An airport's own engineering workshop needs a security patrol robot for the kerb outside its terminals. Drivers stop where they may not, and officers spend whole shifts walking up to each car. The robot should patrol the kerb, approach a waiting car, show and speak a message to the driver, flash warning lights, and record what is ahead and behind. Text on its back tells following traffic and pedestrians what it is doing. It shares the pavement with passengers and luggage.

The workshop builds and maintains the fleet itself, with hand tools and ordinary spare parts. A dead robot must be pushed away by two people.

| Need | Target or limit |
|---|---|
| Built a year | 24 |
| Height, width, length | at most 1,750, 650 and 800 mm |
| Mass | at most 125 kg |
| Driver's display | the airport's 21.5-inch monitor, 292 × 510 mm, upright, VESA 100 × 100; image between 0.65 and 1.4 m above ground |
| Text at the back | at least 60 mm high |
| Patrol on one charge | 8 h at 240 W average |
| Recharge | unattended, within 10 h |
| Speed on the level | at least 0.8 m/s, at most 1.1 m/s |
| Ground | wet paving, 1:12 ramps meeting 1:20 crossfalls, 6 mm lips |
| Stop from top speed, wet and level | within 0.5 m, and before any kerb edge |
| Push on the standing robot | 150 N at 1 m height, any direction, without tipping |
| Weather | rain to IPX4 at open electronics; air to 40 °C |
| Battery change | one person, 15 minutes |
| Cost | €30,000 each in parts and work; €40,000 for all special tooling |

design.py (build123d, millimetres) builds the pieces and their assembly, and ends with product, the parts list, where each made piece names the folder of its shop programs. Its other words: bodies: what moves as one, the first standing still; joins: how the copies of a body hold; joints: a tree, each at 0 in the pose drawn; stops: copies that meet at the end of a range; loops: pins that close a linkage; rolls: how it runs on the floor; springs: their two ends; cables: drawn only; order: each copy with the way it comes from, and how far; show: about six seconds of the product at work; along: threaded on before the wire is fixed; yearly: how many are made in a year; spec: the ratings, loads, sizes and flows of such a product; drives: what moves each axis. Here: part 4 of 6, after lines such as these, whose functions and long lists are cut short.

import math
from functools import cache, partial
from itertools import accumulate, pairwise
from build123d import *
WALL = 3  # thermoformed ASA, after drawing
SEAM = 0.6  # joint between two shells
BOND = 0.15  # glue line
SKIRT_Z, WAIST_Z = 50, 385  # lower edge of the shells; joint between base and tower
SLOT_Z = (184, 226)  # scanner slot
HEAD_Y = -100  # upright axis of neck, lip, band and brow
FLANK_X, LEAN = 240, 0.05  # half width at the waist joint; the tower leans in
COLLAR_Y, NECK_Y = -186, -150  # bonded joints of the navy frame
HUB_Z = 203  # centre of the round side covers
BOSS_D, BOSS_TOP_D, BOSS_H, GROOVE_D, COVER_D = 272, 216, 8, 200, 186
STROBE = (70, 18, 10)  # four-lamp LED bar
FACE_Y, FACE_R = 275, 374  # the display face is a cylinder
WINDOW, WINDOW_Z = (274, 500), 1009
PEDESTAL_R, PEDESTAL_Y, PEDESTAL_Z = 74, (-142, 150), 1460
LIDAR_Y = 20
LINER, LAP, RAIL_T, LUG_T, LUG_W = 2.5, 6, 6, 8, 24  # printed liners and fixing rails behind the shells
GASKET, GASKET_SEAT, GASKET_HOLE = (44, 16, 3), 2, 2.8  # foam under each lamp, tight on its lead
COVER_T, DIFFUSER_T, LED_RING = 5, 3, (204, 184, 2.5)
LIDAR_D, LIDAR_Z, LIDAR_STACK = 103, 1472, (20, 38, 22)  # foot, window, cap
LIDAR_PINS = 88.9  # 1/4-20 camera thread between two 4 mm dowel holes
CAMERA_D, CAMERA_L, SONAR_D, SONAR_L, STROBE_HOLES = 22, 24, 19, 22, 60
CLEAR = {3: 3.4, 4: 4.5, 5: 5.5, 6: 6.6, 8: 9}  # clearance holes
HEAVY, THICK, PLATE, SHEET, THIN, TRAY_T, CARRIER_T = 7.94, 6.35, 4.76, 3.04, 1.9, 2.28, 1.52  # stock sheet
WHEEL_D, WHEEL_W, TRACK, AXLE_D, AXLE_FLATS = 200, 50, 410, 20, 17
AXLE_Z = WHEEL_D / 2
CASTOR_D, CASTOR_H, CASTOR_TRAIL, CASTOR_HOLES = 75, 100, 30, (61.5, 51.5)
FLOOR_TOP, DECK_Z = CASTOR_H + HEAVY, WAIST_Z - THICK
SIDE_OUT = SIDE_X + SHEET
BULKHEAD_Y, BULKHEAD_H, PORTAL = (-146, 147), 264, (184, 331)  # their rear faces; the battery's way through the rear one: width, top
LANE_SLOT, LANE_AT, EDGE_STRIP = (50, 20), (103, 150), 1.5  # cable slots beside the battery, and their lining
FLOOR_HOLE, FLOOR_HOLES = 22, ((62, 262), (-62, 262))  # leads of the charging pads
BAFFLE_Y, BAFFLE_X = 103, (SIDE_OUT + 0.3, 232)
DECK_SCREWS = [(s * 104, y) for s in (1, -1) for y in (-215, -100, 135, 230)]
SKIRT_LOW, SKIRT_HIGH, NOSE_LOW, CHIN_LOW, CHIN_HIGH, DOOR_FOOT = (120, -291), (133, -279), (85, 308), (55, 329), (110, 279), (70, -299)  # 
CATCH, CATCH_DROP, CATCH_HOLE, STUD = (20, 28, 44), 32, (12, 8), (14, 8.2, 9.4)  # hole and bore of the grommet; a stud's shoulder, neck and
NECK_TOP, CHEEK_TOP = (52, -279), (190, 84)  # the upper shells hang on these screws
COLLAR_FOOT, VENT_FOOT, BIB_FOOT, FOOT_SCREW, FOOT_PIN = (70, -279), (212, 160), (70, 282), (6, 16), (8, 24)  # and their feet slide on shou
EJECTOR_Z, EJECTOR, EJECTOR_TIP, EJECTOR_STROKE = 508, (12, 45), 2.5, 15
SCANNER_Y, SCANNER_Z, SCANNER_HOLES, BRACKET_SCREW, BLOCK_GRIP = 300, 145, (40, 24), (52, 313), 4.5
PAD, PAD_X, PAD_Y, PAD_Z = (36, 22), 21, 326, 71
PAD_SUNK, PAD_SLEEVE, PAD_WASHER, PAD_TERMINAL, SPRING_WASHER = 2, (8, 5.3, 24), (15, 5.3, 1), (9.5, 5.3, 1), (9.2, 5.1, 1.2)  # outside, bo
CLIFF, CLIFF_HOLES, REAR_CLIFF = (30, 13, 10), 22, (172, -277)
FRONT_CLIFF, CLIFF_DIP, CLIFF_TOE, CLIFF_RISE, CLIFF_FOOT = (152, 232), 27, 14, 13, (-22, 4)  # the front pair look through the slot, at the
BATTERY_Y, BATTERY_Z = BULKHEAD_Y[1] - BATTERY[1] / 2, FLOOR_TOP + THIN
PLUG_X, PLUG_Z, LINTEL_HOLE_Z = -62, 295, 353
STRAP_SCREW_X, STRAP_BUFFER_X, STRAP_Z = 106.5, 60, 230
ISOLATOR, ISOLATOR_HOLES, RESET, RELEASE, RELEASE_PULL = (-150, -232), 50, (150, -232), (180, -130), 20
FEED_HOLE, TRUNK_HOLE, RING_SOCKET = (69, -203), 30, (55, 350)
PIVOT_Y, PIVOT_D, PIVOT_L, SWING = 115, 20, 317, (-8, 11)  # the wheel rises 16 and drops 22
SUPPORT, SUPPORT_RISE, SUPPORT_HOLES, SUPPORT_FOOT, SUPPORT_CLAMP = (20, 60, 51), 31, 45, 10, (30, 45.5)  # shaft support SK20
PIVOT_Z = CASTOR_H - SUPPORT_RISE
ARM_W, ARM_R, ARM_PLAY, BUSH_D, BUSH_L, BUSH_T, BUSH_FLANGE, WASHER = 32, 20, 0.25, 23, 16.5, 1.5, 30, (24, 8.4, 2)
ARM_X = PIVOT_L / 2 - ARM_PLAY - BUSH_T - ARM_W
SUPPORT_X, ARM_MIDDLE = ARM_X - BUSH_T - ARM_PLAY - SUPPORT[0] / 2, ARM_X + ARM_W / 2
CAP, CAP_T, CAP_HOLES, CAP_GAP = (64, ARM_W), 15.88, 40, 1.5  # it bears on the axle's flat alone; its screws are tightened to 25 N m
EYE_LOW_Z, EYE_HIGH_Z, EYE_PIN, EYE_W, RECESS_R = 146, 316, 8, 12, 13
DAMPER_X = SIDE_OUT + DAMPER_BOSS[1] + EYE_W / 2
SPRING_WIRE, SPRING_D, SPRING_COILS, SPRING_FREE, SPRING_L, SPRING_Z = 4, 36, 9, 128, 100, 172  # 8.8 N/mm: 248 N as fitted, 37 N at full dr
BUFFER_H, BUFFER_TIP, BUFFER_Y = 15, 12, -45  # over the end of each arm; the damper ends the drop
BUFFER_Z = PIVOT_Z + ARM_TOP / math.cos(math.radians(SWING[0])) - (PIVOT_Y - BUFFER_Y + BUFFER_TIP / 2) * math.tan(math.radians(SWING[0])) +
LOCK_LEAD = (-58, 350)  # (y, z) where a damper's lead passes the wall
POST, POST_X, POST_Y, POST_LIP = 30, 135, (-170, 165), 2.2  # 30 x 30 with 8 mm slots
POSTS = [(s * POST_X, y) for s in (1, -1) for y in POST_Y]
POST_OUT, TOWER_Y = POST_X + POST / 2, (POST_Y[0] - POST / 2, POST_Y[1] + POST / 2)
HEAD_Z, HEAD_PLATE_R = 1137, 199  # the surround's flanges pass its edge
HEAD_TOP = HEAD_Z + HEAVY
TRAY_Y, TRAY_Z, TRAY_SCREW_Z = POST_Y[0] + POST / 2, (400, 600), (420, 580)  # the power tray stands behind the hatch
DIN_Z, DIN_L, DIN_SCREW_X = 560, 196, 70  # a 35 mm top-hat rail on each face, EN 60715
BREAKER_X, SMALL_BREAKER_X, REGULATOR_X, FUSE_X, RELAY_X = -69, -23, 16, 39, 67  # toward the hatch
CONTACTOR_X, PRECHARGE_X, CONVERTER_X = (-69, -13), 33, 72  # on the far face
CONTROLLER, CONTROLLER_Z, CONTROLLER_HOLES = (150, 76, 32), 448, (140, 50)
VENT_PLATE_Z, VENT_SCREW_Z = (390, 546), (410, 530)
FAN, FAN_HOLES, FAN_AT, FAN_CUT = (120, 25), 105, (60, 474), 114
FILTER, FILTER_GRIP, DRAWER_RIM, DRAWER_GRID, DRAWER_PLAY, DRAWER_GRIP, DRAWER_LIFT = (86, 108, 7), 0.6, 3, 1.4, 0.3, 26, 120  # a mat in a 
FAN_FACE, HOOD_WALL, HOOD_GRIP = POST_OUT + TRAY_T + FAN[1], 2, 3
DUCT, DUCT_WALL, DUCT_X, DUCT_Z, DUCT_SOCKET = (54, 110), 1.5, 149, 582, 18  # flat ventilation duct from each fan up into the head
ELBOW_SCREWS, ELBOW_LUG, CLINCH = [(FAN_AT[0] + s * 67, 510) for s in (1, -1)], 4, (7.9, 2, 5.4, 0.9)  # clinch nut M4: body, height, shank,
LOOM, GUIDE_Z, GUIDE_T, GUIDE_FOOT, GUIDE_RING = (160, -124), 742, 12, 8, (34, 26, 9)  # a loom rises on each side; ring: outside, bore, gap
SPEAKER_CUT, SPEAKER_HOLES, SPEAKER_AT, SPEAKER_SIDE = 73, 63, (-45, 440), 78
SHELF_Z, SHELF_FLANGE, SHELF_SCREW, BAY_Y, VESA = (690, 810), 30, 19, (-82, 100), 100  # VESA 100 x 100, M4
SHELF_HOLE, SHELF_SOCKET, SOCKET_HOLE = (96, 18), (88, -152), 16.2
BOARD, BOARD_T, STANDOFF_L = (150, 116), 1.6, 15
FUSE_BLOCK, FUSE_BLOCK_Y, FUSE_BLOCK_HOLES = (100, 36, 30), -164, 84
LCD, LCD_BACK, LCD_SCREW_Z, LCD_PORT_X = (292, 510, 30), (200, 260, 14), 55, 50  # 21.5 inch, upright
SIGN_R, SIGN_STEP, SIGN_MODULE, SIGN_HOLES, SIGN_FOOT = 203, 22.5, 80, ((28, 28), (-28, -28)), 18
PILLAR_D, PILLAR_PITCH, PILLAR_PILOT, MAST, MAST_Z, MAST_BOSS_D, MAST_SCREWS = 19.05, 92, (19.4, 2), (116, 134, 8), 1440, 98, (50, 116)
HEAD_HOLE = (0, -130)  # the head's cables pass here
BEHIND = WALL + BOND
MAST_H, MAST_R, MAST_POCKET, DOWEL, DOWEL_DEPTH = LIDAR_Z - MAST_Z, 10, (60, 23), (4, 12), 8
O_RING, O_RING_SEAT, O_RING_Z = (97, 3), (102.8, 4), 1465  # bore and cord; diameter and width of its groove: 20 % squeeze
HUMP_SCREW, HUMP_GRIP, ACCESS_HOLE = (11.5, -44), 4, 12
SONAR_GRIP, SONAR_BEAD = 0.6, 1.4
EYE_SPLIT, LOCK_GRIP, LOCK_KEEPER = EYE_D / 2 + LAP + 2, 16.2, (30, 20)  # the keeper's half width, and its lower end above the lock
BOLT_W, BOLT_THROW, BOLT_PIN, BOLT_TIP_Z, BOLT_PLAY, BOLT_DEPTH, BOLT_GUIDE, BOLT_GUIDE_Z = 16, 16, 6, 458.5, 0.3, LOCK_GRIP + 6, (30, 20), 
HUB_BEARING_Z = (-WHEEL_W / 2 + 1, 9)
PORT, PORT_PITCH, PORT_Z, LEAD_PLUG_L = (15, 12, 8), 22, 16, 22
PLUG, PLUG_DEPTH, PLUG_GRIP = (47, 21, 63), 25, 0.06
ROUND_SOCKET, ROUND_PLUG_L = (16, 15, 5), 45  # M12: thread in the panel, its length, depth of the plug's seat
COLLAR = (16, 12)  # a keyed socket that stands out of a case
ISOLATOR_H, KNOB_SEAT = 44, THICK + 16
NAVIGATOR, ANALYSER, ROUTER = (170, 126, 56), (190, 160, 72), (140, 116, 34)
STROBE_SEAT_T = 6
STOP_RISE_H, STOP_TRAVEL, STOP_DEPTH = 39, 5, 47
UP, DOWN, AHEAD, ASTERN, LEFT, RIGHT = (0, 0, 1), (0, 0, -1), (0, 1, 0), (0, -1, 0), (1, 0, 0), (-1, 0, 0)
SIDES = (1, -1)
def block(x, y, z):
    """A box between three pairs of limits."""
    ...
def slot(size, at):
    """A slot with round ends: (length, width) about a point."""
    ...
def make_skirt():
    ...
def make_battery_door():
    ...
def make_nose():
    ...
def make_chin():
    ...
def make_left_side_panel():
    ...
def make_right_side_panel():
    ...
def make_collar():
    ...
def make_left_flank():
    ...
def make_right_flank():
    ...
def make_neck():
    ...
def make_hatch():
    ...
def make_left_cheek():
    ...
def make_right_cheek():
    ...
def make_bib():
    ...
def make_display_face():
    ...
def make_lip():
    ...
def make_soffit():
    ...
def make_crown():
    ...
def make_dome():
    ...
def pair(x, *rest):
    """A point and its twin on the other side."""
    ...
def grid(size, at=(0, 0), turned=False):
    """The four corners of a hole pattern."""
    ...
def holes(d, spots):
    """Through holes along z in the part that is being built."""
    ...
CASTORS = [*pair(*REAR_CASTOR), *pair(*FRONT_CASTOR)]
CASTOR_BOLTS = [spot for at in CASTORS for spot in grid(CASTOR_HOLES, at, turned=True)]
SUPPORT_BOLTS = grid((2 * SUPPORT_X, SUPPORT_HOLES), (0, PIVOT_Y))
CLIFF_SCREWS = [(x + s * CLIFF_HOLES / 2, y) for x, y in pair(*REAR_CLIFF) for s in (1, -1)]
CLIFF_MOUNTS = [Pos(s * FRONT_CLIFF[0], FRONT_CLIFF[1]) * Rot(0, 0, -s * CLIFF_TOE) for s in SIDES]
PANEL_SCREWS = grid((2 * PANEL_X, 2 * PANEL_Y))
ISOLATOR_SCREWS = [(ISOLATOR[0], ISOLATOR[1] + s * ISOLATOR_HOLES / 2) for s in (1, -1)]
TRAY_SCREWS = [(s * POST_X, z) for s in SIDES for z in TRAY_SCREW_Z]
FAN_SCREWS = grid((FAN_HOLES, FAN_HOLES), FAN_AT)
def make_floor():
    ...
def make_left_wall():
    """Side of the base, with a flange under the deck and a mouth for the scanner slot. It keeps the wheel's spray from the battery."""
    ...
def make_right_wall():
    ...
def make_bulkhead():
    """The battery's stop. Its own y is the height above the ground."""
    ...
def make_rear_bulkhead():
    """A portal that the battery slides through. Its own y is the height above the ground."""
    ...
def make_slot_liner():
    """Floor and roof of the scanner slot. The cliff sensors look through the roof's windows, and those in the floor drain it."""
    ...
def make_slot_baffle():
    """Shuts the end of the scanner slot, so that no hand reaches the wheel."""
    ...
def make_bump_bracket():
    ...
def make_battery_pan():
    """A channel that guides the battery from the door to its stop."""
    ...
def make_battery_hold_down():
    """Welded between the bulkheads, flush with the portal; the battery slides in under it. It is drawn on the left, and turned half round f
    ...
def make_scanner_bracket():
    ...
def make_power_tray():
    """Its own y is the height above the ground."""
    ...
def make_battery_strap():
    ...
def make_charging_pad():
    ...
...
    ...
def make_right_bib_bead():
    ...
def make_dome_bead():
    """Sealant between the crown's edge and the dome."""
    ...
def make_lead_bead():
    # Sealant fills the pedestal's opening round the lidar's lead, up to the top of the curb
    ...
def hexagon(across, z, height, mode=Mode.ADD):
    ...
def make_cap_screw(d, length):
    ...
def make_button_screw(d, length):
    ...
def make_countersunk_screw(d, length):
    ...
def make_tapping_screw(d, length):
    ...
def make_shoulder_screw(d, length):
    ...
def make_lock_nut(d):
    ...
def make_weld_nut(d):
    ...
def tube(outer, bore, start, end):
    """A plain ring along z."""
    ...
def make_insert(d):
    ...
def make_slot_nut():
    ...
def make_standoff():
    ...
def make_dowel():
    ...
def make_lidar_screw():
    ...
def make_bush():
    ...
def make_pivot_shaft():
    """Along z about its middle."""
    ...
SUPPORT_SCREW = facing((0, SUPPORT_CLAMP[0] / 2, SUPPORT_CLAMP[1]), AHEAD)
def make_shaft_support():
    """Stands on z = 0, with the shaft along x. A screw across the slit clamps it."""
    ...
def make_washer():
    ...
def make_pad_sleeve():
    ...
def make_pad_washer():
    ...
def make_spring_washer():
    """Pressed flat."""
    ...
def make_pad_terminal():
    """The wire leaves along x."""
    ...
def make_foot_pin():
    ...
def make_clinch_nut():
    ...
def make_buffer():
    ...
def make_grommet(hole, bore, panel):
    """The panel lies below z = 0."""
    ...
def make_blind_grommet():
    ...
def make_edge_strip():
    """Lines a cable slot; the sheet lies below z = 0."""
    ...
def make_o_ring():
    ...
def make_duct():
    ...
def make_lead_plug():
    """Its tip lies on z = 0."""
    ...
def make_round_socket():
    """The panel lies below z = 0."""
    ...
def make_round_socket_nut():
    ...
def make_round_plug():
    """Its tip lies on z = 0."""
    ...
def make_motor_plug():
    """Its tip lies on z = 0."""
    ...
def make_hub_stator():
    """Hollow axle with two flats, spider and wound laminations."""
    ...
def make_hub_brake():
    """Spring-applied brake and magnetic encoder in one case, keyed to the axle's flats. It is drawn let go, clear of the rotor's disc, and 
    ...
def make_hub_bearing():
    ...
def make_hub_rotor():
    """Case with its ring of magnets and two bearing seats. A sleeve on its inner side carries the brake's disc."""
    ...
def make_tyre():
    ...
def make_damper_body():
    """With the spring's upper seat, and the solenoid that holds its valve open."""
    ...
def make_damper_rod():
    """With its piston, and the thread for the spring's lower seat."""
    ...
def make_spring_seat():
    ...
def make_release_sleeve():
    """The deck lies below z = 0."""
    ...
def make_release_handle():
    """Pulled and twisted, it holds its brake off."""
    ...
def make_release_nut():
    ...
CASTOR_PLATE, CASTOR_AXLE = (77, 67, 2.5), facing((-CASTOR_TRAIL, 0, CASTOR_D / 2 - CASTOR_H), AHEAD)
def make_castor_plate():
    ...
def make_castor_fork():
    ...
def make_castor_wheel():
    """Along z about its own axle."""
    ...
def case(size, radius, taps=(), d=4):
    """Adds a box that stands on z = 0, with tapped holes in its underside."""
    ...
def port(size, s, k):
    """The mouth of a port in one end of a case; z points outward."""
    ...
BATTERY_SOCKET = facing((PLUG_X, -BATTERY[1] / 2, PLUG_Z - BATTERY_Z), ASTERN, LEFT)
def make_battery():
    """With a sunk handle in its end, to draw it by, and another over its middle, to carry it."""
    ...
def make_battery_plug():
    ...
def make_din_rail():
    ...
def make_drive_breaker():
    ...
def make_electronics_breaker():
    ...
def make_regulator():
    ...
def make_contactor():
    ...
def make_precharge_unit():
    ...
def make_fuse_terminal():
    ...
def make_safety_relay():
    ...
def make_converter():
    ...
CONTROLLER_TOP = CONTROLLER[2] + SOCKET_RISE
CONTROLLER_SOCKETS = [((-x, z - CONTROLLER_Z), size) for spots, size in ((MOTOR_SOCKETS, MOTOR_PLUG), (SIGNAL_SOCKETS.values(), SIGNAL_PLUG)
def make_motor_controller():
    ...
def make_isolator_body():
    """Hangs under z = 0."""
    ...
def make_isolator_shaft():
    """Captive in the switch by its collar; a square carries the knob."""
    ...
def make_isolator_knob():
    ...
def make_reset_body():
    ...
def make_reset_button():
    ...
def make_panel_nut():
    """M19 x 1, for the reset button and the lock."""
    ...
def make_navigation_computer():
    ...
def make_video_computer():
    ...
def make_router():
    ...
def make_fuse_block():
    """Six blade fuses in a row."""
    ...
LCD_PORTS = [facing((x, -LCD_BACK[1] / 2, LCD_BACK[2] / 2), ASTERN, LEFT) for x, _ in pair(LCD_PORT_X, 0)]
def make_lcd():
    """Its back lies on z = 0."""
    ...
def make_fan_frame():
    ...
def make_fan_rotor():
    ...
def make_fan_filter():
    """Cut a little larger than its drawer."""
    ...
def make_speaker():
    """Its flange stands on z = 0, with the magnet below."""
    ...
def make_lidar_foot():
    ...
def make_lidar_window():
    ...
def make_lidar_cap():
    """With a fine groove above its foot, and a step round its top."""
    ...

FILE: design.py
def make_lidar_rotor():
    low, high = LIDAR_STACK[0] + 0.1, sum(LIDAR_STACK[:2]) - 1
    with BuildPart() as rotor:
        add(rod(Pos(), LIDAR_D - 14, low, high))
        add([rod(Pos(), 10.1, 0, low + 20), *(rod(facing((x, 0, (low + high) / 2), AHEAD), 26, 30, 60) for x in (-15, 15))], mode=Mode.SUBTRACT)
    return rotor.part


SCANNER_SOCKETS = [facing(spot, ASTERN) for spot in pair(12, -30, 17)]  # safety outputs and supply; Ethernet


def make_scanner():
    with BuildPart() as scanner:
        case((60, 60, 44), 4, grid(SCANNER_HOLES), 3)
        turned(((0, 44), (28, 44), (28, 50), (24, 74), (25, 74), (25, 86, 4), (0, 86)))
        add([rod(socket, COLLAR[0], -1, COLLAR[1]) for socket in SCANNER_SOCKETS])
    return scanner.part


def make_cliff_sensor():
    with BuildPart() as sensor:
        case(CLIFF, 2)
        holes(CLEAR[3], pair(CLIFF_HOLES / 2, 0))
        add([rod(Pos(x, y), 5, 8.5, 11) for x, y in pair(3.5, 0)], mode=Mode.SUBTRACT)
    return sensor.part


def make_sonar():
    """In its rubber sleeve: the rim seats on z = 0, and a bead springs out behind the seat."""
    r, tight, bead = SONAR_D / 2, (SONAR_D + SONAR_GRIP) / 2, (SONAR_D + SONAR_BEAD) / 2
    with BuildPart() as sonar:
        turned(((0, -SONAR_L), (r - 0.6, -SONAR_L), (r - 0.3, -17), (bead, -13), (tight, -12.2), (tight, 0), (r + 2.5, 0), (r + 2.5, 3, 1), (r - 1.5, 3), (r - 1.5, 2), (0, 2)))
    return sonar.part


def make_camera():
    r = CAMERA_D / 2
    with BuildPart() as camera:
        turned(((0, -CAMERA_L), (r - 0.6, -CAMERA_L), (r, 1 - CAMERA_L), (r, 0), (r + 2, 0), (r + 2, 4, 1), (r - 2, 4), (r - 4, 1), (r - 7, 2.4), (0, 3)))
    return camera.part


def make_strobe():
    """Four lenses in a row, and a sunk screw at each end."""
    with BuildPart() as strobe:
        extrude(slot(STROBE[:2], (0, 0)), STROBE[2] - 2)
        with Locations((0, 0, STROBE[2] - 6)), GridLocations(12.5, 0, 4, 1):
            Cone(6, 3.5, 6, align=(Align.CENTER, Align.CENTER, Align.MIN))
        with Locations(*pair(STROBE_HOLES / 2, 0, STROBE[2] - 2)):
            CounterBoreHole(1.2, 2.4, STROBE[2] - 2 - STROBE_SEAT_T)
    return strobe.part


def make_lamp_gasket():
    """Lies on the floor of its seat."""
    with BuildPart() as gasket:
        case(GASKET, 3)
        holes(GASKET_HOLE, [(0, 0)])
    return gasket.part


def make_led_ring():
    return tube(LED_RING[0], LED_RING[1], 0, LED_RING[2])


def make_sign_module():
    """Eight by eight red dots at 10 mm."""
    with BuildPart() as module:
        case((SIGN_MODULE, SIGN_MODULE, 8), 0, SIGN_HOLES, 3)
        with Locations((0, 0, 8)), GridLocations(10, 10, 8, 8):
            Box(4.5, 4.5, 3)
    return module.part


def make_stop_body():
    with BuildPart() as body:
        turned(((0, -13), (11, -13), (11, 0), (14.75, 0), (14.75, 11, 1.2), (9.15, 11), (9.15, 5), (0, 5)))
    return body.part


def make_stop_head():
    with BuildPart() as head:
        turned(((0, 10.2), (9, 10.2), (9, 20), (20, 20, 1.5), (20, STOP_RISE_H, 9.5), (0, STOP_RISE_H)))
    return head.part


def make_stop_nut():
    with BuildPart() as nut:
        add(tube(29, 22, -WALL - 6, -WALL))
        with PolarLocations(14.5, 12):
            Cylinder(1.45, 30, mode=Mode.SUBTRACT)
    return nut.part


def make_stop_contacts():
    with BuildPart() as contacts:
        add([bar(Pos(), (29.5, 29.5), 2, -19, -13), bar(Pos(), (38, 19.7), 0, -STOP_DEPTH, -19)])
    return contacts.part


def make_ejector_barrel():
    """Its rim seats on z = 0."""
    d, length = EJECTOR
    with BuildPart() as barrel:
        turned(((0, -length), (d / 2, -length, 0.8), (d / 2, 0), (d / 2 + 1.5, 0), (d / 2 + 1.5, 1), (3.55, 1), (3.55, -4), (4.6, -4), (4.6, -8 - EJECTOR_STROKE), (0, -8 - EJECTOR_STROKE)))
    return barrel.part


def make_ejector_pin():
    with BuildPart() as pin:
        turned(((0, -8 - EJECTOR_STROKE), (4.5, -8 - EJECTOR_STROKE), (4.5, -4 - EJECTOR_STROKE), (3.5, -4 - EJECTOR_STROKE), (3.5, EJECTOR_TIP, 1), (0, EJECTOR_TIP)))
    return pin.part


def make_lock_barrel():
    with BuildPart() as barrel:
        turned(((6.55, -16), (9.5, -16), (9.5, 0), (11.5, 0), (11.5, 1.5), (10.5, 2.5), (6.55, 2.5)))
        add([block(sorted((s * 8, s * 12)), (-12, 12), (-16, 0)) for s in (1, -1)], mode=Mode.SUBTRACT)
    return barrel.part


def make_lock_plug():
    """Locked, its cam points along y. The cam's tail has a pin for the bolt."""
    with BuildPart() as plug:
        add([rod(Pos(), 13, -LOCK_GRIP, 2.5), bar(Pos(0, 6.5), (16, 57), 5, -LOCK_GRIP - 2, -LOCK_GRIP), rod(Pos(0, -BOLT_THROW), BOLT_PIN, -BOLT_DEPTH - SHEET - 3, -LOCK_GRIP)])
        hexagon(8, -LOCK_GRIP - 5.5, 3.5)
        add(block((-1.15, 1.15), (-3.9, 3.9), (-14, 3)), mode=Mode.SUBTRACT)
    return plug.part


# ---------------------------------------------------------------- where things sit; of two, the left one (+x) comes first
def above(spots, z):
    return [Pos(x, y, z) for x, y in spots]


def below(spots, z):
    return [facing((x, y, z), DOWN, LEFT) for x, y in spots]


def outward(x, y, z):
    """On both sides, with z pointing away from the middle and y up."""
    return [facing((s * x, y, z), (s, 0, 0), (0, s, 0)) for s in SIDES]


def inward(x, y, z):
    return [facing((s * x, y, z), (-s, 0, 0), (0, -s, 0)) for s in SIDES]


def on(place, spots, z=0.0):
    """Spots in the plane of a place."""
    return [place * Pos(u, v, z) for u, v in spots]


def from_behind(places):
    return [place * Rot(180, 0, 0) for place in places]


def side_plate(x, thickness):
    """For a flat piece drawn in y and z whose inner face lies x from the middle."""
    return [Plane.YZ.offset(x).location, Plane.YZ.offset(-x - thickness).location]


def behind_pads(by):
    """On the pads' screws, with z pointing astern and x outward."""
    return [facing((s * PAD_X, PAD_Y - PAD_SUNK - by, PAD_Z), ASTERN, (s, 0, 0)) for s in SIDES]


def both_ends(y):
    """The middle of a joint across the robot, as it stands and turned half round."""
    return [Pos(0, y - SEAM / 2) * Rot(0, 0, turn) for turn in (0, 180)]


ARMS = [facing((s * ARM_X, PIVOT_Y, PIVOT_Z), LEFT, AHEAD) for s in SIDES]
SUPPORTS = below(pair(SUPPORT_X, PIVOT_Y), CASTOR_H)
HUBS = outward(TRACK / 2, 0, AXLE_Z)
CAPS = [Pos(s * ARM_MIDDLE, 0, AXLE_Z - AXLE_FLATS / 2 - CAP_T) * Rot(0, 0, 90) for s in SIDES]
DAMPERS = [Pos(s * DAMPER_X, 0, 0) for s in SIDES]
SWIVELS = [Pos(x, y, CASTOR_H) * Rot(0, 0, 90) for x, y in CASTORS]
BRACKET = Pos(0, SCANNER_Y, FLOOR_TOP)
PORTAL_FACE = Plane.XZ.offset(-BULKHEAD_Y[0]).location  # the rear face of the rear bulkhead
BATTERY_PLUG = Pos(0, BATTERY_Y, BATTERY_Z) * BATTERY_SOCKET * Pos(0, 0, -PLUG_DEPTH)
CLIFF_FEET = [Pos(0, 0, SLOT_Z[1] + THIN) * mount for mount in CLIFF_MOUNTS]
CLIFF_SENSORS = [*(foot * CLIFF_SEAT for foot in CLIFF_FEET), *below(pair(*REAR_CLIFF), CASTOR_H)]
RELEASES = above(pair(*RELEASE), WAIST_Z)
TRAY = Plane.XZ.offset(-TRAY_Y).location  # on its rear face
TRAY_FRONT = facing((0, TRAY_Y + TRAY_T, 0), AHEAD, RIGHT)
CONTROLLER_PLUGS = [TRAY_FRONT * Pos(u, CONTROLLER_Z + v, CONTROLLER_TOP - grip) for (u, v), (_, grip, _) in CONTROLLER_SOCKETS]
PADS = [facing(spot, AHEAD, LEFT) for spot in pair(PAD_X, PAD_Y - PAD_SUNK, PAD_Z)]
PAD_STACK = list(accumulate(size[2] for size in (PAD_SLEEVE, PAD_WASHER, PAD_TERMINAL, SPRING_WASHER)))
FANS = outward(POST_OUT + TRAY_T, *FAN_AT)
DRAWERS = outward(FAN_FACE + HOOD_WALL + DRAWER_PLAY, *FAN_AT)
SPEAKERS = outward(POST_OUT + TRAY_T, *SPEAKER_AT)
BAYS = [Pos(0, y, z) for z in SHELF_Z for y in BAY_Y]  # video computer, navigation computer, interface board, router
DISPLAY = facing((0, TOWER_Y[1], WINDOW_Z), AHEAD, RIGHT)
LIDAR = Pos(0, LIDAR_Y, LIDAR_Z)
COVER_X = FLANK_X + BOSS_H - BEHIND - DIFFUSER_T  # inner face of the light ring
PANEL_BLOCKS = [facing((x, y, FLOOR_TOP), UP, (x, 0, 0)) for x, y in PANEL_SCREWS]
CAMERAS = [EYE_LENS, EAR_LENS, flipped(EAR_LENS), *FACE_LENSES]
RED_STROBES, BLUE_STROBES, WHITE_STROBES = EYE_STROBES, [SIDE_LAMP, flipped(SIDE_LAMP), *BROW_STROBES], [POD_LAMP, flipped(POD_LAMP)]
VENT_SCREWS = [[outward(POST_OUT + TRAY_T, y, z)[side] for y in POST_Y for z in VENT_SCREW_Z] for side in (0, 1)]
SHELF_SCREWS = [[inward(POST_X - POST / 2 - TRAY_T, y, z - SHELF_SCREW)[side] for y in POST_Y] for z in SHELF_Z for side in (0, 1)]
DISPLAY_SCREWS = on(DISPLAY, grid((2 * POST_X, 2 * LCD_SCREW_Z)), SHEET)
VESA_HOLES = grid((VESA, VESA))
GUIDES = [facing((s * POST_X, TRAY_Y, GUIDE_Z), AHEAD, (-s, 0, 0)) for s in SIDES]
GUIDE_SCREWS = [guide * Pos(0, 0, GUIDE_FOOT) for guide in GUIDES]
# Where a cover parts from the frame, its lead has an M12 plug: the two light rings, the sonars, the stop button and the lidar.
ROUND_SOCKETS = [*((place, SHEET) for place in outward(SIDE_OUT, *RING_SOCKET)), (PORTAL_FACE * Pos(-PLUG_X, LINTEL_HOLE_Z), SHEET), *((place, TRAY_T) for place in above(pair(*SHELF_SOCKET), SHELF_Z[1]))]


def ports(bay, size, **used):
    """The mouths of a case's ports that are in use: each is a side and a number from the back."""
    return {name: BAYS[bay] * port(size, *at) for name, at in used.items()}


PORTS = {"Video computer-1": ports(0, ANALYSER, eye=(1, 2), left_ear=(1, 3), right_ear=(-1, 1), lower=(-1, 2), upper=(-1, 3), power=(-1, 0), left_speaker=(1, 4), right_speaker=(-1, 4), net=(1, 5), display=(-1, 5)),
         "Navigation computer-1": ports(1, NAVIGATOR, can=(-1, 0), power=(-1, 2), usb=(1, 0), guard=(1, 1), net=(1, 2)),
         "Router-1": ports(3, ROUTER, power=(-1, 0), lidar=(-1, 1), scanner=(-1, 3), video=(1, 1), navigator=(1, 3)),
         "Display-1": {name: DISPLAY * Pos(0, 0, SHEET) * mouth for name, mouth in zip(("video", "power"), LCD_PORTS)}}


def slot_nuts(screws, sheet):
    return [facing((screw * Pos(0, 0, -sheet - POST_LIP)).position, Plane(screw).z_dir, UP) for screw in screws]


def lamp_screws(lamps):
    return [screw for lamp in lamps for screw in on(lamp, pair(STROBE_HOLES / 2, 0), STROBE_SEAT_T)]


SLOT_NUTS = [*slot_nuts([screw for screws in (*VENT_SCREWS, *SHELF_SCREWS, on(TRAY_FRONT, TRAY_SCREWS)) for screw in screws], TRAY_T), *slot_nuts(DISPLAY_SCREWS, SHEET), *slot_nuts(GUIDE_SCREWS, GUIDE_FOOT)]

# Every fastener, by its kind and by the job that it does. z points the way that it comes from.
# Machine screws that have no lock nut are set with medium threadlocker, which is not drawn
FASTENERS = {
    "Cap screw M8x30": {f"axle cap {k}": from_behind(on(cap, pair(CAP_HOLES / 2, 0))) for k, cap in enumerate(CAPS)},
    "Cap screw M8x25": {"shaft ends": outward(PIVOT_L / 2 + WASHER[2], PIVOT_Y, PIVOT_Z), "post feet": below(POSTS, DECK_Z), "post heads": above(POSTS, HEAD_TOP)},
    "Cap screw M6x16": {"deck": above(DECK_SCREWS, WAIST_Z), "strap": on(PORTAL_FACE, pair(STRAP_SCREW_X, STRAP_Z), THICK), "supports": below(SUPPORT_BOLTS, CASTOR_H - SUPPORT_FOOT)},
    "Cap screw M6x20": {"pillar heads": above(PILLARS, MAST_Z + MAST[2]), "pillar feet": below(PILLARS, HEAD_Z)},
    "Cap screw M5x25": {"shaft clamps": [support * SUPPORT_SCREW for support in SUPPORTS]},
    "Button screw M8x10": {f"castor {k}": below(CASTOR_BOLTS[4 * k:4 * k + 4], CASTOR_H - CASTOR_PLATE[2]) for k in range(4)},
    "Button screw M5x10": {"power tray": on(TRAY_FRONT, TRAY_SCREWS), "vent plate 0": VENT_SCREWS[0], "vent plate 1": VENT_SCREWS[1], **{f"shelf {k}": screws for k, screws in enumerate(SHELF_SCREWS)},
                           "display plate": DISPLAY_SCREWS, "sign": above(SIGN_FEET, HEAD_TOP + CARRIER_T), "chin": below(pair(*CHIN_LOW), SLOT_Z[1])},
    "Button screw M5x20": {"charging block": below(pair(*BRACKET_SCREW), CASTOR_H - BLOCK_GRIP)},
    "Button screw M5x16": {"isolator": above(ISOLATOR_SCREWS, WAIST_Z), "guides": GUIDE_SCREWS, "lower shells": below([*pair(*SKIRT_LOW), *pair(*NOSE_LOW)], CASTOR_H), "panels": below(PANEL_SCREWS, CASTOR_H),
                           "door": below(pair(*DOOR_FOOT), CASTOR_H - LUG_T), "neck": above(pair(*NECK_TOP), HEAD_TOP), "cheeks": above(pair(*CHEEK_TOP), HEAD_TOP + LUG_T), "pedestal": below(PEDESTAL_SCREWS, MAST_Z)},
    "Button screw M4x35": {f"fan {k}": on(fan, grid((FAN_HOLES, FAN_HOLES)), FAN[1] + HOOD_GRIP) for k, fan in enumerate(FANS)},
    "Button screw M4x10": {"din rail": on(TRAY, pair(DIN_SCREW_X, DIN_Z), 1), **{f"speaker {k}": on(speaker, grid((SPEAKER_HOLES, SPEAKER_HOLES)), 0.8) for k, speaker in enumerate(SPEAKERS)},
                           **{f"elbow {k}": [inward(POST_OUT - ELBOW_LUG, *at)[k] for at in ELBOW_SCREWS] for k in (0, 1)}},
    "Button screw M4x8": {"controller": on(TRAY, grid(CONTROLLER_HOLES, (0, CONTROLLER_Z))),
                          "lcd": from_behind(on(DISPLAY, VESA_HOLES)), **{f"bay {k}": from_behind(on(BAYS[k], VESA_HOLES, -TRAY_T)) for k in (0, 1, 3)},
                          "fuse block": below(pair(FUSE_BLOCK_HOLES / 2, FUSE_BLOCK_Y), SHELF_Z[1] - TRAY_T), "knob": above([ISOLATOR], DECK_Z + KNOB_SEAT),
                          "standoffs": from_behind(on(BAYS[2], VESA_HOLES, -TRAY_T)), "board": on(BAYS[2], VESA_HOLES, STANDOFF_L + BOARD_T)},
    "Button screw M3x16": {"rear cliff sensors": below(CLIFF_SCREWS, CASTOR_H - CLIFF[2])},
    "Button screw M3x6": {"modules": [screw for facet in sign_facets() for screw in from_behind(on(facet, SIGN_HOLES, -CARRIER_T))]},
    "Button screw M3x8": {"scanner": below(grid(SCANNER_HOLES, (0, SCANNER_Y)), SCANNER_Z - SHEET),
                          "cliff mounts": [screw for foot in CLIFF_FEET for screw in on(foot, pair(CLIFF_HOLES / 2, CLIFF_FOOT[0]), CLIFF_FOOT[1])]},
    "Countersunk screw M5x16": {"skirt top": above(pair(*SKIRT_HIGH), WAIST_Z), "catches": above([*PANEL_SCREWS, *pair(*CHIN_HIGH)], WAIST_Z)},
    "Countersunk screw M5x40": {"pads": [pad * Pos(0, 0, PLATE) for pad in PADS]},
    "Tapping screw 2.9x16": {f"cliff sensor {k}": on(sensor, pair(CLIFF_HOLES / 2, 0), CLIFF[2]) for k, sensor in enumerate(CLIFF_SENSORS[:2])},
    "Tapping screw 2.9x13": {"ears": from_behind([*ear_screws(), *map(flipped, ear_screws())]), "pods": from_behind([*pod_seats()[:2], *map(flipped, pod_seats()[:2])]),
                             "lead cover": above(pair(*HUMP_SCREW), PEDESTAL_Z + HUMP_GRIP)},
    "Tapping screw 2.2x13": {"eye strobes": lamp_screws(RED_STROBES), "blue strobes": lamp_screws(BLUE_STROBES), **{f"pod strobe {k}": lamp_screws([lamp]) for k, lamp in enumerate(WHITE_STROBES)}},
    "Eye screw": {f"{end} eyes": outward(DAMPER_X - EYE_W / 2, 0, z) for end, z in (("lower", EYE_LOW_Z), ("upper", EYE_HIGH_Z))},
    "Foot screw": {"collar": above(pair(*COLLAR_FOOT), WAIST_Z), "vents": above(pair(*VENT_FOOT), WAIST_Z)},
    "Foot pin": {"foot pins": above(pair(*BIB_FOOT), WAIST_Z)},
    "Washer": {"shaft washers": outward(PIVOT_L / 2, PIVOT_Y, PIVOT_Z)},
    "Pad sleeve": {"pad sleeves": behind_pads(0)},
    "Pad washer": {"pad washers": behind_pads(PAD_STACK[0])},
    "Pad terminal": {"pad terminals": behind_pads(PAD_STACK[1])},
    "Spring washer": {"pad spring washers": behind_pads(PAD_STACK[2])},
    "Lock nut M5": {"pad nuts": behind_pads(PAD_STACK[3])},
    "Lock nut M4": {"din nuts": on(TRAY_FRONT, pair(DIN_SCREW_X, DIN_Z), 1),
                    **{f"speaker nuts {k}": from_behind(on(speaker, grid((SPEAKER_HOLES, SPEAKER_HOLES)), -TRAY_T)) for k, speaker in enumerate(SPEAKERS)}},
    "Weld nut M6": {"Left wall-1": below(DECK_SCREWS[:4], DECK_Z - SHEET), "Right wall-1": below(DECK_SCREWS[4:], DECK_Z - SHEET), "Rear bulkhead-1": from_behind(on(PORTAL_FACE, pair(STRAP_SCREW_X, STRAP_Z), -SHEET))},
    "Weld nut M5": {"Scanner bracket-1": above(pair(*BRACKET_SCREW), FLOOR_TOP + SHEET)},
    "Clinch nut M4": {f"Vent plate-{k + 1}": [*(outward(POST_OUT + TRAY_T, *at)[k] for at in ELBOW_SCREWS), *(inward(POST_OUT, *at)[k] for at in FAN_SCREWS)] for k in (0, 1)},
    "Buffer": {"arm buffers": below(pair(ARM_MIDDLE, BUFFER_Y), BUFFER_Z), "battery buffers": from_behind(on(PORTAL_FACE, pair(STRAP_BUFFER_X, STRAP_Z)))},

    "Insert M5": {**{f"{hand} door jamb-1": below([spot], FLOOR_TOP) for hand, spot in zip(("Left", "Right"), pair(*SKIRT_LOW))}, "Sonar tray-1": above(pair(*SKIRT_HIGH), DECK_Z),
                  "Nose rail-1": below(pair(*NOSE_LOW), FLOOR_TOP), "Chin foot-1": below(pair(*CHIN_LOW), SLOT_Z[1] + THIN), **{f"Panel block-{k}": from_behind([place]) for k, place in enumerate(PANEL_BLOCKS, 1)},
                  **{f"Cover catch-{k}": [place] for k, place in enumerate(CATCHES, 1)}, "Eye bezel-1": above(pair(*NECK_TOP), HEAD_Z), "Pedestal-1": below(PEDESTAL_SCREWS, MAST_Z + MAST[2])},
    "Slot nut": {f"Post-{k}": [nut for nut in SLOT_NUTS if math.dist(tuple(nut.position)[:2], at) < POST] for k, at in enumerate(POSTS, 1)},
    "Lead plug": {f"{host} {name}": [mouth * Pos(0, 0, -PORT[2])] for host, mouths in PORTS.items() for name, mouth in mouths.items()},
}


def seats(kind):
    return [place for places in FASTENERS[kind].values() for place in places]


if __name__ == "__main__":
    assembly = Compound(children=[
        Pos(0, 0, CASTOR_H) * make_floor(),  # Floor-1
        make_left_wall(),  # Left wall-1
        make_right_wall(),  # Right wall-1
        Plane.XZ.offset(-BULKHEAD_Y[1] - SHEET) * make_bulkhead(),  # Bulkhead-1
        PORTAL_FACE * Pos(0, 0, -SHEET) * make_rear_bulkhead(),  # Rear bulkhead-1
        *[Pos(0, 0, z) * make_slot_liner() for z in (SLOT_Z[0] - THIN, SLOT_Z[1])],  # Slot liner
        *[Plane.XZ.offset(-BAFFLE_Y - THIN) * Pos(s * sum(BAFFLE_X) / 2, sum(SLOT_Z) / 2) * make_slot_baffle() for s in SIDES],  # Slot baffle
        *[Pos(s * ARM_MIDDLE, BUFFER_Y, BUFFER_Z) * Rot(0, 0, 90 - 90 * s) * make_bump_bracket() for s in SIDES],  # Bump bracket
        Pos(0, 0, FLOOR_TOP) * make_battery_pan(),  # Battery pan-1
        *[Pos(0, (sum(BULKHEAD_Y) + SHEET) / 2) * Rot(0, 0, turn) * make_battery_hold_down() for turn in (0, 180)],  # Battery hold-down
        *[place * make_castor_plate() for place in SWIVELS],  # Castor plate
        *[place * make_castor_fork() for place in SWIVELS],  # Castor fork
        *[place * CASTOR_AXLE * make_castor_wheel() for place in SWIVELS],  # Castor wheel
        *[place * make_shaft_support() for place in SUPPORTS],  # Shaft support
        facing((0, PIVOT_Y, PIVOT_Z), LEFT) * make_pivot_shaft(),  # Pivot shaft-1
        ARMS[0] * make_left_swing_arm(),  # Left swing arm-1
        ARMS[1] * make_right_swing_arm(),  # Right swing arm-1
        *[place * make_bush() for place in (*outward(ARM_X + ARM_W, PIVOT_Y, PIVOT_Z), *inward(ARM_X, PIVOT_Y, PIVOT_Z))],  # Pivot bush
        *[place * make_axle_cap() for place in CAPS],  # Axle cap
        *[place * make_hub_stator() for place in HUBS],  # Hub stator
        *[place * make_hub_brake() for place in HUBS],  # Hub brake and encoder
        *[place * Pos(0, 0, z) * make_hub_bearing() for z in HUB_BEARING_Z for place in HUBS],  # Hub bearing
        *[place * make_hub_rotor() for place in HUBS],  # Hub rotor
        *[place * make_tyre() for place in HUBS],  # Tyre
        *[place * make_damper_boss() for place in outward(SIDE_OUT, 0, EYE_HIGH_Z)],  # Damper boss
        *[place * make_damper_body() for place in DAMPERS],  # Damper body
        *[place * make_damper_rod() for place in DAMPERS],  # Damper rod
        *[place * make_spring_seat() for place in DAMPERS],  # Spring seat
        *[place * Pos(0, 0, SPRING_Z) * make_wheel_spring() for place in DAMPERS],  # Wheel spring
        BRACKET * make_scanner_bracket(),  # Scanner bracket-1
        Pos(0, SCANNER_Y, SCANNER_Z) * make_scanner(),  # Laser scanner-1
        make_charging_block(),  # Charging block-1
        *[place * make_charging_pad() for place in PADS],  # Charging pad
        *[place * make_cliff_mount() for place in CLIFF_FEET],  # Cliff mount
        *[place * make_cliff_sensor() for place in CLIFF_SENSORS],  # Cliff sensor
        TRAY * Pos(0, 0, -TRAY_T) * make_power_tray(),  # Power tray-1
        *[face * Pos(0, DIN_Z) * make_din_rail() for face in (TRAY, TRAY_FRONT)],  # DIN rail
        TRAY * Pos(BREAKER_X, DIN_Z) * make_drive_breaker(),  # Main breaker-1
        TRAY * Pos(SMALL_BREAKER_X, DIN_Z) * make_electronics_breaker(),  # Electronics breaker-1
        TRAY * Pos(REGULATOR_X, DIN_Z) * make_regulator(),  # Regulator-1
        *[TRAY_FRONT * Pos(-x, DIN_Z) * make_contactor() for x in CONTACTOR_X],  # Contactor
        TRAY * Pos(FUSE_X, DIN_Z) * make_fuse_terminal(),  # Fuse terminal-1
        TRAY * Pos(RELAY_X, DIN_Z) * make_safety_relay(),  # Safety relay-1
        TRAY_FRONT * Pos(-CONVERTER_X, DIN_Z) * make_converter(),  # Converter-1
        TRAY_FRONT * Pos(-PRECHARGE_X, DIN_Z) * make_precharge_unit(),  # Precharge unit-1
        TRAY_FRONT * Pos(0, CONTROLLER_Z) * make_motor_controller(),  # Motor controller-1
        Pos(0, BATTERY_Y, BATTERY_Z) * make_battery(),  # Battery-1
        BATTERY_PLUG * make_battery_plug(),  # Battery plug-1
        PORTAL_FACE * Pos(0, STRAP_Z) * make_battery_strap(),  # Battery strap-1
        Pos(0, 0, DECK_Z) * make_deck(),  # Deck-1
        Pos(*ISOLATOR, DECK_Z) * make_isolator_body(),  # Disconnect switch-1
        Pos(*ISOLATOR, DECK_Z) * make_isolator_shaft(),  # Disconnect shaft-1
        Pos(*ISOLATOR, DECK_Z) * make_isolator_knob(),  # Disconnect knob-1
        Pos(*RESET, WAIST_Z) * make_reset_body(),  # Reset switch-1
        Pos(*RESET, WAIST_Z) * make_reset_button(),  # Reset button-1
        Pos(*RESET, DECK_Z - 3) * make_panel_nut(),  # Reset nut-1
        *[place * make_release_sleeve() for place in RELEASES],  # Brake release
        *[place * make_release_handle() for place in RELEASES],  # Brake release handle
        *[place * make_release_nut() for place in below(pair(*RELEASE), DECK_Z)],  # Brake release nut
        *[place * make_round_socket() for place, _ in ROUND_SOCKETS],  # Round socket
        *[place * Pos(0, 0, -panel - 3) * make_round_socket_nut() for place, panel in ROUND_SOCKETS],  # Round socket nut
        *[place * make_round_plug() for place in (*(socket * Pos(0, 0, -ROUND_SOCKET[2]) for socket, _ in ROUND_SOCKETS), *CONTROLLER_PLUGS[2:])],  # Round plug
        *[place * make_motor_plug() for place in CONTROLLER_PLUGS[:2]],  # Motor plug
        *[place * make_grommet(TRUNK_HOLE, 24, THICK) for place in above(pair(*FEED_HOLE), WAIST_Z)],  # Deck grommet
        *[place * make_grommet(TRUNK_HOLE, 24, TRAY_T) for z in SHELF_Z for place in above(pair(*SHELF_HOLE), z)],  # Shelf grommet
        *[place * make_grommet(FLOOR_HOLE, 17, SHEET) for place in (PORTAL_FACE * Pos(PLUG_X, LINTEL_HOLE_Z), *outward(SIDE_OUT, *LOCK_LEAD))],  # Bulkhead grommet
        Pos(*HEAD_HOLE, HEAD_TOP) * make_grommet(TRUNK_HOLE, 24, HEAVY),  # Head grommet-1
        *[place * make_grommet(FLOOR_HOLE, 17, HEAVY) for place in above(FLOOR_HOLES, FLOOR_TOP)],  # Floor grommet
        *[Plane.XZ.offset(-BULKHEAD_Y[1]) * Pos(at) * make_edge_strip() for at in pair(*LANE_AT)],  # Edge strip
        *[place * make_loom_guide() for place in GUIDES],  # Loom guide
        *[place * make_post() for place in above(POSTS, WAIST_Z)],  # Post
        *[place * make_vent_plate() for place in side_plate(POST_OUT, TRAY_T)],  # Vent plate
        *[place * make_fan_frame() for place in FANS],  # Fan frame
        *[place * make_fan_rotor() for place in FANS],  # Fan rotor
        *[place * make_filter_drawer() for place in DRAWERS],  # Filter drawer
        *[place * Pos(0, 0, DRAWER_GRID) * make_fan_filter() for place in DRAWERS],  # Fan filter
        make_left_fan_hood(),  # Left fan hood-1
        make_right_fan_hood(),  # Right fan hood-1
        *[Pos(0, FAN_AT[0]) * Rot(0, 0, turn) * Pos(0, -FAN_AT[0]) * make_fan_elbow() for turn in (0, 180)],  # Fan elbow
        *[place * make_duct() for place in above(pair(DUCT_X, FAN_AT[0]), DUCT_Z)],  # Air duct
        *[place * make_speaker() for place in SPEAKERS],  # Speaker
        *[Pos(0, 0, z) * make_shelf() for z in SHELF_Z],  # Shelf
        BAYS[1] * make_navigation_computer(),  # Navigation computer-1
        BAYS[0] * make_video_computer(),  # Video computer-1
        *[place * make_standoff() for place in on(BAYS[2], VESA_HOLES)],  # Standoff
        BAYS[2] * Pos(0, 0, STANDOFF_L) * Rot(0, 0, 180) * make_interface_board(),  # Interface board-1
        Pos(0, FUSE_BLOCK_Y, SHELF_Z[1]) * make_fuse_block(),  # Fuse block-1
        BAYS[3] * make_router(),  # Router-1
        DISPLAY * make_display_plate(),  # Display plate-1
        DISPLAY * Pos(0, 0, SHEET) * make_lcd(),  # Display-1
        Pos(0, 0, HEAD_Z) * make_head_plate(),  # Head plate-1
        make_sign_carrier(),  # Sign carrier-1
        *[place * make_sign_module() for place in sign_facets()],  # LED sign module
        *[place * make_pillar() for place in above(PILLARS, HEAD_TOP)],  # Pillar
        Pos(0, LIDAR_Y, MAST_Z) * make_mast_plate(),  # Mast plate-1
        *[place * make_dowel() for place in on(LIDAR, pair(LIDAR_PINS / 2, 0), -DOWEL_DEPTH)],  # Dowel
        LIDAR * make_lidar_foot(),  # Lidar foot-1
        LIDAR * make_lidar_window(),  # Lidar window-1
        LIDAR * make_lidar_cap(),  # Lidar cap-1
        LIDAR * make_lidar_rotor(),  # Lidar rotor-1
        facing((0, LIDAR_Y, MAST_Z + MAST_POCKET[1]), DOWN) * make_lidar_screw(),  # Lidar screw-1
        make_skirt(),  # Skirt-1
        make_left_door_jamb(),  # Left door jamb-1
        make_right_door_jamb(),  # Right door jamb-1
        make_battery_door(),  # Battery door-1
        make_door_rail(),  # Door rail-1
        make_door_tongue(),  # Door tongue-1
        make_sonar_tray(),  # Sonar tray-1
        *[place * make_sonar() for place in sonar_seats()],  # Sonar
        make_nose(),  # Nose-1
        make_nose_rail(),  # Nose rail-1
        make_chin(),  # Chin-1
        make_chin_rail(),  # Chin rail-1
        make_chin_foot(),  # Chin foot-1
        make_left_side_panel(),  # Left side panel-1
        make_right_side_panel(),  # Right side panel-1
        *[place * make_panel_block() for place in PANEL_BLOCKS],  # Panel block
        *[place * CATCH_SEAT * make_panel_stud() for place in CATCHES[:4]],  # Panel stud
        *[place * make_cover_catch() for place in CATCHES],  # Cover catch
        *[place * CATCH_SEAT * make_grommet(*CATCH_HOLE, WALL) for place in CATCHES],  # Catch grommet
        *[place * make_light_ring() for place in outward(COVER_X, 0, HUB_Z)],  # Light ring
        *[place * make_led_ring() for place in inward(COVER_X, 0, HUB_Z)],  # LED ring
        *[place * make_round_cover() for place in outward(COVER_X + DIFFUSER_T + BOND, 0, HUB_Z)],  # Round cover
        make_collar(),  # Collar-1
        make_collar_rail(),  # Collar rail-1
        *[place * make_ejector_barrel() for place in EJECTORS],  # Ejector
        *[place * make_ejector_pin() for place in EJECTORS],  # Ejector pin
        make_left_flank(),  # Left flank-1
        make_right_flank(),  # Right flank-1
        make_left_vent(),  # Left vent-1
        make_right_vent(),  # Right vent-1
        make_left_collar_strap(),  # Left collar strap-1
        make_right_collar_strap(),  # Right collar strap-1
        make_left_neck_strap(),  # Left neck strap-1
        make_right_neck_strap(),  # Right neck strap-1
        make_left_wing_socket(),  # Left wing socket-1
        make_right_wing_socket(),  # Right wing socket-1
        make_neck(),  # Neck-1
        make_eye(),  # Eye bezel-1
        make_left_eye_tray(),  # Left eye tray-1
        make_right_eye_tray(),  # Right eye tray-1
        make_left_ear(),  # Left ear-1
        make_right_ear(),  # Right ear-1
        make_hatch(),  # Hatch-1
        make_hatch_rail(),  # Hatch rail-1
        make_left_wing_peg(),  # Left wing peg-1
        make_right_wing_peg(),  # Right wing peg-1
        make_sill_flange(),  # Sill flange-1
        make_left_corner_flange(),  # Left corner flange-1
        make_right_corner_flange(),  # Right corner flange-1
        make_left_lower_wing_flange(),  # Left lower wing flange-1
        make_right_lower_wing_flange(),  # Right lower wing flange-1
        make_left_upper_wing_flange(),  # Left upper wing flange-1
        make_right_upper_wing_flange(),  # Right upper wing flange-1
        make_left_lintel_flange(),  # Left lintel flange-1
        make_right_lintel_flange(),  # Right lintel flange-1
        make_hatch_seal(),  # Hatch seal-1
        *[place * make_collar_bead() for place in both_ends(COLLAR_Y)],  # Collar bead
        make_left_neck_bead(),  # Left neck bead-1
        make_right_neck_bead(),  # Right neck bead-1
        lock_seat() * make_lock_barrel(),  # Lock barrel-1
        lock_seat() * make_lock_plug(),  # Lock plug-1
        lock_seat() * Pos(0, 0, -BOLT_DEPTH - SHEET) * make_sill_bolt(),  # Sill bolt-1
        make_bolt_guide(),  # Bolt guide-1
        lock_seat() * Pos(0, 0, -WALL - 3.3) * Rot(0, 0, 90) * make_panel_nut(),  # Lock nut-1
        make_left_cheek(),  # Left cheek-1
        make_right_cheek(),  # Right cheek-1
        make_left_strobe_holder(),  # Left strobe holder-1
        make_right_strobe_holder(),  # Right strobe holder-1
        make_bib(),  # Bib-1
        make_bib_rail(),  # Bib rail-1
        make_display_face(),  # Display face-1
        Pos(0, FACE_Y - FACE_R, WINDOW_Z) * make_display_window(),  # Display window-1
        make_brow_tray(),  # Brow tray-1
        make_upper_camera_cup(),  # Upper camera cup-1
        make_lower_camera_cup(),  # Lower camera cup-1
        make_left_lamp_pod(),  # Left lamp pod-1
        make_right_lamp_pod(),  # Right lamp pod-1
        make_lip(),  # Lip-1
        make_soffit(),  # Soffit-1
        make_band_window(),  # Band window-1
        make_left_lip_strap(),  # Left lip strap-1
        make_right_lip_strap(),  # Right lip strap-1
        make_left_bib_strap(),  # Left bib strap-1
        make_right_bib_strap(),  # Right bib strap-1
        make_left_lower_face_strap(),  # Left lower face strap-1
        make_right_lower_face_strap(),  # Right lower face strap-1
        make_left_upper_face_strap(),  # Left upper face strap-1
        make_right_upper_face_strap(),  # Right upper face strap-1
        make_sill_strap(),  # Sill strap-1
        *[place * make_lip_bead() for place in both_ends(HEAD_Y)],  # Lip bead
        *[place * make_soffit_bead() for place in both_ends(HEAD_Y)],  # Soffit bead
        make_face_bead(),  # Face bead-1
        make_left_bib_bead(),  # Left bib bead-1
        make_right_bib_bead(),  # Right bib bead-1
        make_lip_flange(),  # Lip flange-1
        make_left_shoulder_flange(),  # Left shoulder flange-1
        make_right_shoulder_flange(),  # Right shoulder flange-1
        make_left_upper_cheek_flange(),  # Left upper cheek flange-1
        make_right_upper_cheek_flange(),  # Right upper cheek flange-1
        make_left_lower_cheek_flange(),  # Left lower cheek flange-1
        make_right_lower_cheek_flange(),  # Right lower cheek flange-1
        make_soffit_flange(),  # Soffit flange-1
        make_left_temple_flange(),  # Left temple flange-1
        make_right_temple_flange(),  # Right temple flange-1
        make_left_brow_flange(),  # Left brow flange-1
        make_right_brow_flange(),  # Right brow flange-1
        make_left_arch_flange(),  # Left arch flange-1
        make_right_arch_flange(),  # Right arch flange-1
        make_surround_seal(),  # Surround seal-1
        make_brow_seal(),  # Brow seal-1
        make_arch_seal(),  # Arch seal-1
        make_crown(),  # Crown-1
        make_dome(),  # Dome-1
        make_left_dome_cleat(),  # Left dome cleat-1
        make_right_dome_cleat(),  # Right dome cleat-1
        make_dome_bead(),  # Dome bead-1
        make_pedestal(),  # Pedestal-1
        Pos(0, LIDAR_Y, O_RING_Z) * make_o_ring(),  # O-ring-1
        make_lead_bead(),  # Lead bead-1
        make_lead_cover(),  # Lead cover-1
        *[place * make_blind_grommet() for place in above(PILLARS, PEDESTAL_Z)],  # Blind grommet
        STOP_SEAT * make_stop_body(),  # Stop switch-1
        STOP_SEAT * make_stop_head(),  # Stop button-1
        STOP_SEAT * make_stop_nut(),  # Stop nut-1
        STOP_SEAT * make_stop_contacts(),  # Stop contacts-1
        *[place * make_camera() for place in CAMERAS],  # Camera
        *[place * make_strobe() for place in RED_STROBES],  # Red strobe lamp
        *[place * make_strobe() for place in BLUE_STROBES],  # Blue strobe lamp
        *[place * make_strobe() for place in WHITE_STROBES],  # White strobe lamp
        *[place * Pos(0, 0, -GASKET_SEAT) * make_lamp_gasket() for place in (*RED_STROBES, *BLUE_STROBES, *WHITE_STROBES)],  # Lamp gasket
        *[place * make_cap_screw(8, 30) for place in seats("Cap screw M8x30")],  # Cap screw M8x30
        *[place * make_cap_screw(8, 25) for place in seats("Cap screw M8x25")],  # Cap screw M8x25
        *[place * make_cap_screw(6, 16) for place in seats("Cap screw M6x16")],  # Cap screw M6x16
        *[place * make_cap_screw(6, 20) for place in seats("Cap screw M6x20")],  # Cap screw M6x20
        *[place * make_cap_screw(5, 25) for place in seats("Cap screw M5x25")],  # Cap screw M5x25
        *[place * make_button_screw(8, 10) for place in seats("Button screw M8x10")],  # Button screw M8x10

        *[place * make_button_screw(5, 20) for place in seats("Button screw M5x20")],  # Button screw M5x20
        *[place * make_button_screw(5, 10) for place in seats("Button screw M5x10")],  # Button screw M5x10
        *[place * make_button_screw(5, 16) for place in seats("Button screw M5x16")],  # Button screw M5x16
        *[place * make_button_screw(4, 8) for place in seats("Button screw M4x8")],  # Button screw M4x8
        *[place * make_button_screw(4, 10) for place in seats("Button screw M4x10")],  # Button screw M4x10
        *[place * make_button_screw(4, 35) for place in seats("Button screw M4x35")],  # Button screw M4x35
        *[place * make_button_screw(3, 16) for place in seats("Button screw M3x16")],  # Button screw M3x16
        *[place * make_button_screw(3, 6) for place in seats("Button screw M3x6")],  # Button screw M3x6
        *[place * make_button_screw(3, 8) for place in seats("Button screw M3x8")],  # Button screw M3x8
        *[place * make_countersunk_screw(5, 16) for place in seats("Countersunk screw M5x16")],  # Countersunk screw M5x16
        *[place * make_countersunk_screw(5, 40) for place in seats("Countersunk screw M5x40")],  # Countersunk screw M5x40
        *[place * make_tapping_screw(2.9, 16) for place in seats("Tapping screw 2.9x16")],  # Tapping screw 2.9x16
        *[place * make_tapping_screw(2.9, 13) for place in seats("Tapping screw 2.9x13")],  # Tapping screw 2.9x13
        *[place * make_tapping_screw(2.2, 13) for place in seats("Tapping screw 2.2x13")],  # Tapping screw 2.2x13
        *[place * make_shoulder_screw(*FOOT_SCREW) for place in seats("Foot screw")],  # Foot screw
        *[place * make_foot_pin() for place in seats("Foot pin")],  # Foot pin
        *[place * make_shoulder_screw(EYE_PIN, EYE_W) for place in seats("Eye screw")],  # Eye screw
        *[place * make_washer() for place in seats("Washer")],  # Washer
        *[place * make_pad_sleeve() for place in seats("Pad sleeve")],  # Pad sleeve
        *[place * make_pad_washer() for place in seats("Pad washer")],  # Pad washer
        *[place * make_pad_terminal() for place in seats("Pad terminal")],  # Pad terminal
        *[place * make_spring_washer() for place in seats("Spring washer")],  # Spring washer
        *[place * make_lock_nut(5) for place in seats("Lock nut M5")],  # Lock nut M5
        *[place * make_lock_nut(4) for place in seats("Lock nut M4")],  # Lock nut M4
        *[place * make_buffer() for place in seats("Buffer")],  # Buffer
        *[place * make_weld_nut(6) for place in seats("Weld nut M6")],  # Weld nut M6
        *[place * make_weld_nut(5) for place in seats("Weld nut M5")],  # Weld nut M5
        *[place * make_clinch_nut() for place in seats("Clinch nut M4")],  # Clinch nut M4
        *[place * make_insert(5) for place in seats("Insert M5")],  # Insert M5
        *[place * make_slot_nut() for place in seats("Slot nut")],  # Slot nut
        *[place * make_lead_plug() for place in seats("Lead plug")],  # Lead plug
    ])


# ---------------------------------------------------------------- product
NAVY, ORANGE, BLACK = "#232a5c", "#f8500f", "#141416"
STEEL, ALLOY = "mild steel S235", "aluminium 5052-H32"


def made(material, finish, *names):
    return {name: {"folder": name.lower().replace(" ", "_").replace("-", "_"), "material": material, "finish": finish} for name in names}


def bought(what, *parts):
    """The parts of one bought unit: (name, material, finish, grams) and its threads."""
    return {name: {"bought": what, "material": material, "finish": finish, "grams": grams, **({"threads": threads} if threads else {})} for name, material, finish, grams, *threads in parts}


def thread(male, d, pitch, start, end, at=(0, 0)):
    return {"male": male, "d": d, "pitch": pitch, "from": [*at, start], "to": [*at, end]}


def tapped(d, pitch, spots):
    return [thread(False, d, pitch, 0, 2 * d, at) for at in spots]


def handed(*names):
    return [f"{hand} {name}" for name in names for hand in ("Left", "Right")]


HATCH_FLANGES, SURROUND_FLANGES = [f"{name} flange" for name in ("corner", "lower wing", "upper wing", "lintel")], [f"{name} flange" for name in ("shoulder", "upper cheek", "lower cheek")]
BROW_FLANGES = ["temple flange", "brow flange"]
STANDARDS = {"Cap screw": "ISO4762", "Button screw": "ISO7380", "Countersunk screw": "ISO10642", "Tapping screw": "TAPPING", "Lock nut": "ISO10511"}
PIECES = {
    **made("ASA", f"{NAVY} plastic", "Skirt", "Battery door", "Left side panel", "Right side panel", "Round cover", "Collar", "Left flank", "Right flank", "Neck", "Dome"),
    **made("ASA", f"{ORANGE} plastic", "Nose", "Chin", "Hatch", "Left cheek", "Right cheek", "Bib", "Lip", "Soffit", "Crown"),
    **made("ASA", f"{BLACK} plastic", "Display face"),
    **made("PC", "#101012 clear", "Band window"),
    **made("PC", "#16224e clear", "Display window"),
    **made("acrylic", "#2238c8 plastic", "Light ring"),
    **made("PA12", f"{NAVY} paint", "Sonar tray", "Eye bezel", "Left eye tray", "Right eye tray", "Left ear", "Right ear", "Pedestal", "Lead cover"),
    **made("PA12", f"{BLACK} paint", "Left vent", "Right vent", "Left lamp pod", "Right lamp pod", "Brow tray", "Upper camera cup", "Lower camera cup"),
    **made("PA12", "dark grey plastic", "Door rail", "Door tongue", "Nose rail", "Chin rail", "Panel block", "Collar rail", "Hatch rail", "Bib rail", "Sill strap", "Charging block", "Fan elbow", "Cliff mount", "Loom guide",
           "Chin foot", "Panel stud", "Cover catch", "Filter drawer", "Bolt guide", "Sill flange", "Lip flange", "Soffit flange", *handed(*HATCH_FLANGES, *SURROUND_FLANGES, *BROW_FLANGES, "arch flange"),
           *handed("door jamb", "strobe holder", "dome cleat", "fan hood", "wing peg", "wing socket", "collar strap", "neck strap", "lip strap", "bib strap", "lower face strap", "upper face strap")),
    **made(STEEL, "black paint", "Floor", "Left wall", "Right wall", "Bulkhead", "Rear bulkhead", "Slot liner", "Slot baffle", "Damper boss", "Bump bracket", "Battery pan", "Battery hold-down", "Scanner bracket",
           "Battery strap", "Deck"),
    **made(STEEL, "zinc steel", "Axle cap", "Sill bolt"),
    **made("spring steel", "black paint", "Wheel spring"),
    **made("copper", "nickel", "Charging pad"),
    **made(ALLOY, "aluminium", "Power tray", "Vent plate", "Shelf", "Display plate", "Head plate", "Sign carrier"),
    **made("aluminium 6063-T6", "aluminium", "Post"),
    **made("aluminium 6061-T6", "aluminium", "Left swing arm", "Right swing arm", "Pillar", "Mast plate"),
    **made("FR4", "green", "Interface board"),
    **bought("hub servo motor 200 x 50, 24 V 250 W, 7 N m, 18 N m peak, IP65, with 4096-step encoder and 8 N m spring brake with hand release and release switch",
             ("Hub stator", "steel and copper", "steel", 1350), ("Hub brake and encoder", "steel", "black paint", 900), ("Hub bearing", "bearing steel", "steel", 69),
             ("Hub rotor", "aluminium", "black paint", 950), ("Tyre", "rubber", "grey rubber", 462)),
    **bought("plate castor with sealed races and a 75 mm polyurethane wheel, 75 kg", ("Castor plate", "zinc steel", "zinc steel", 153), ("Castor fork", "zinc steel", "zinc steel", 194),
             ("Castor wheel", "rubber", "grey rubber", 87)),
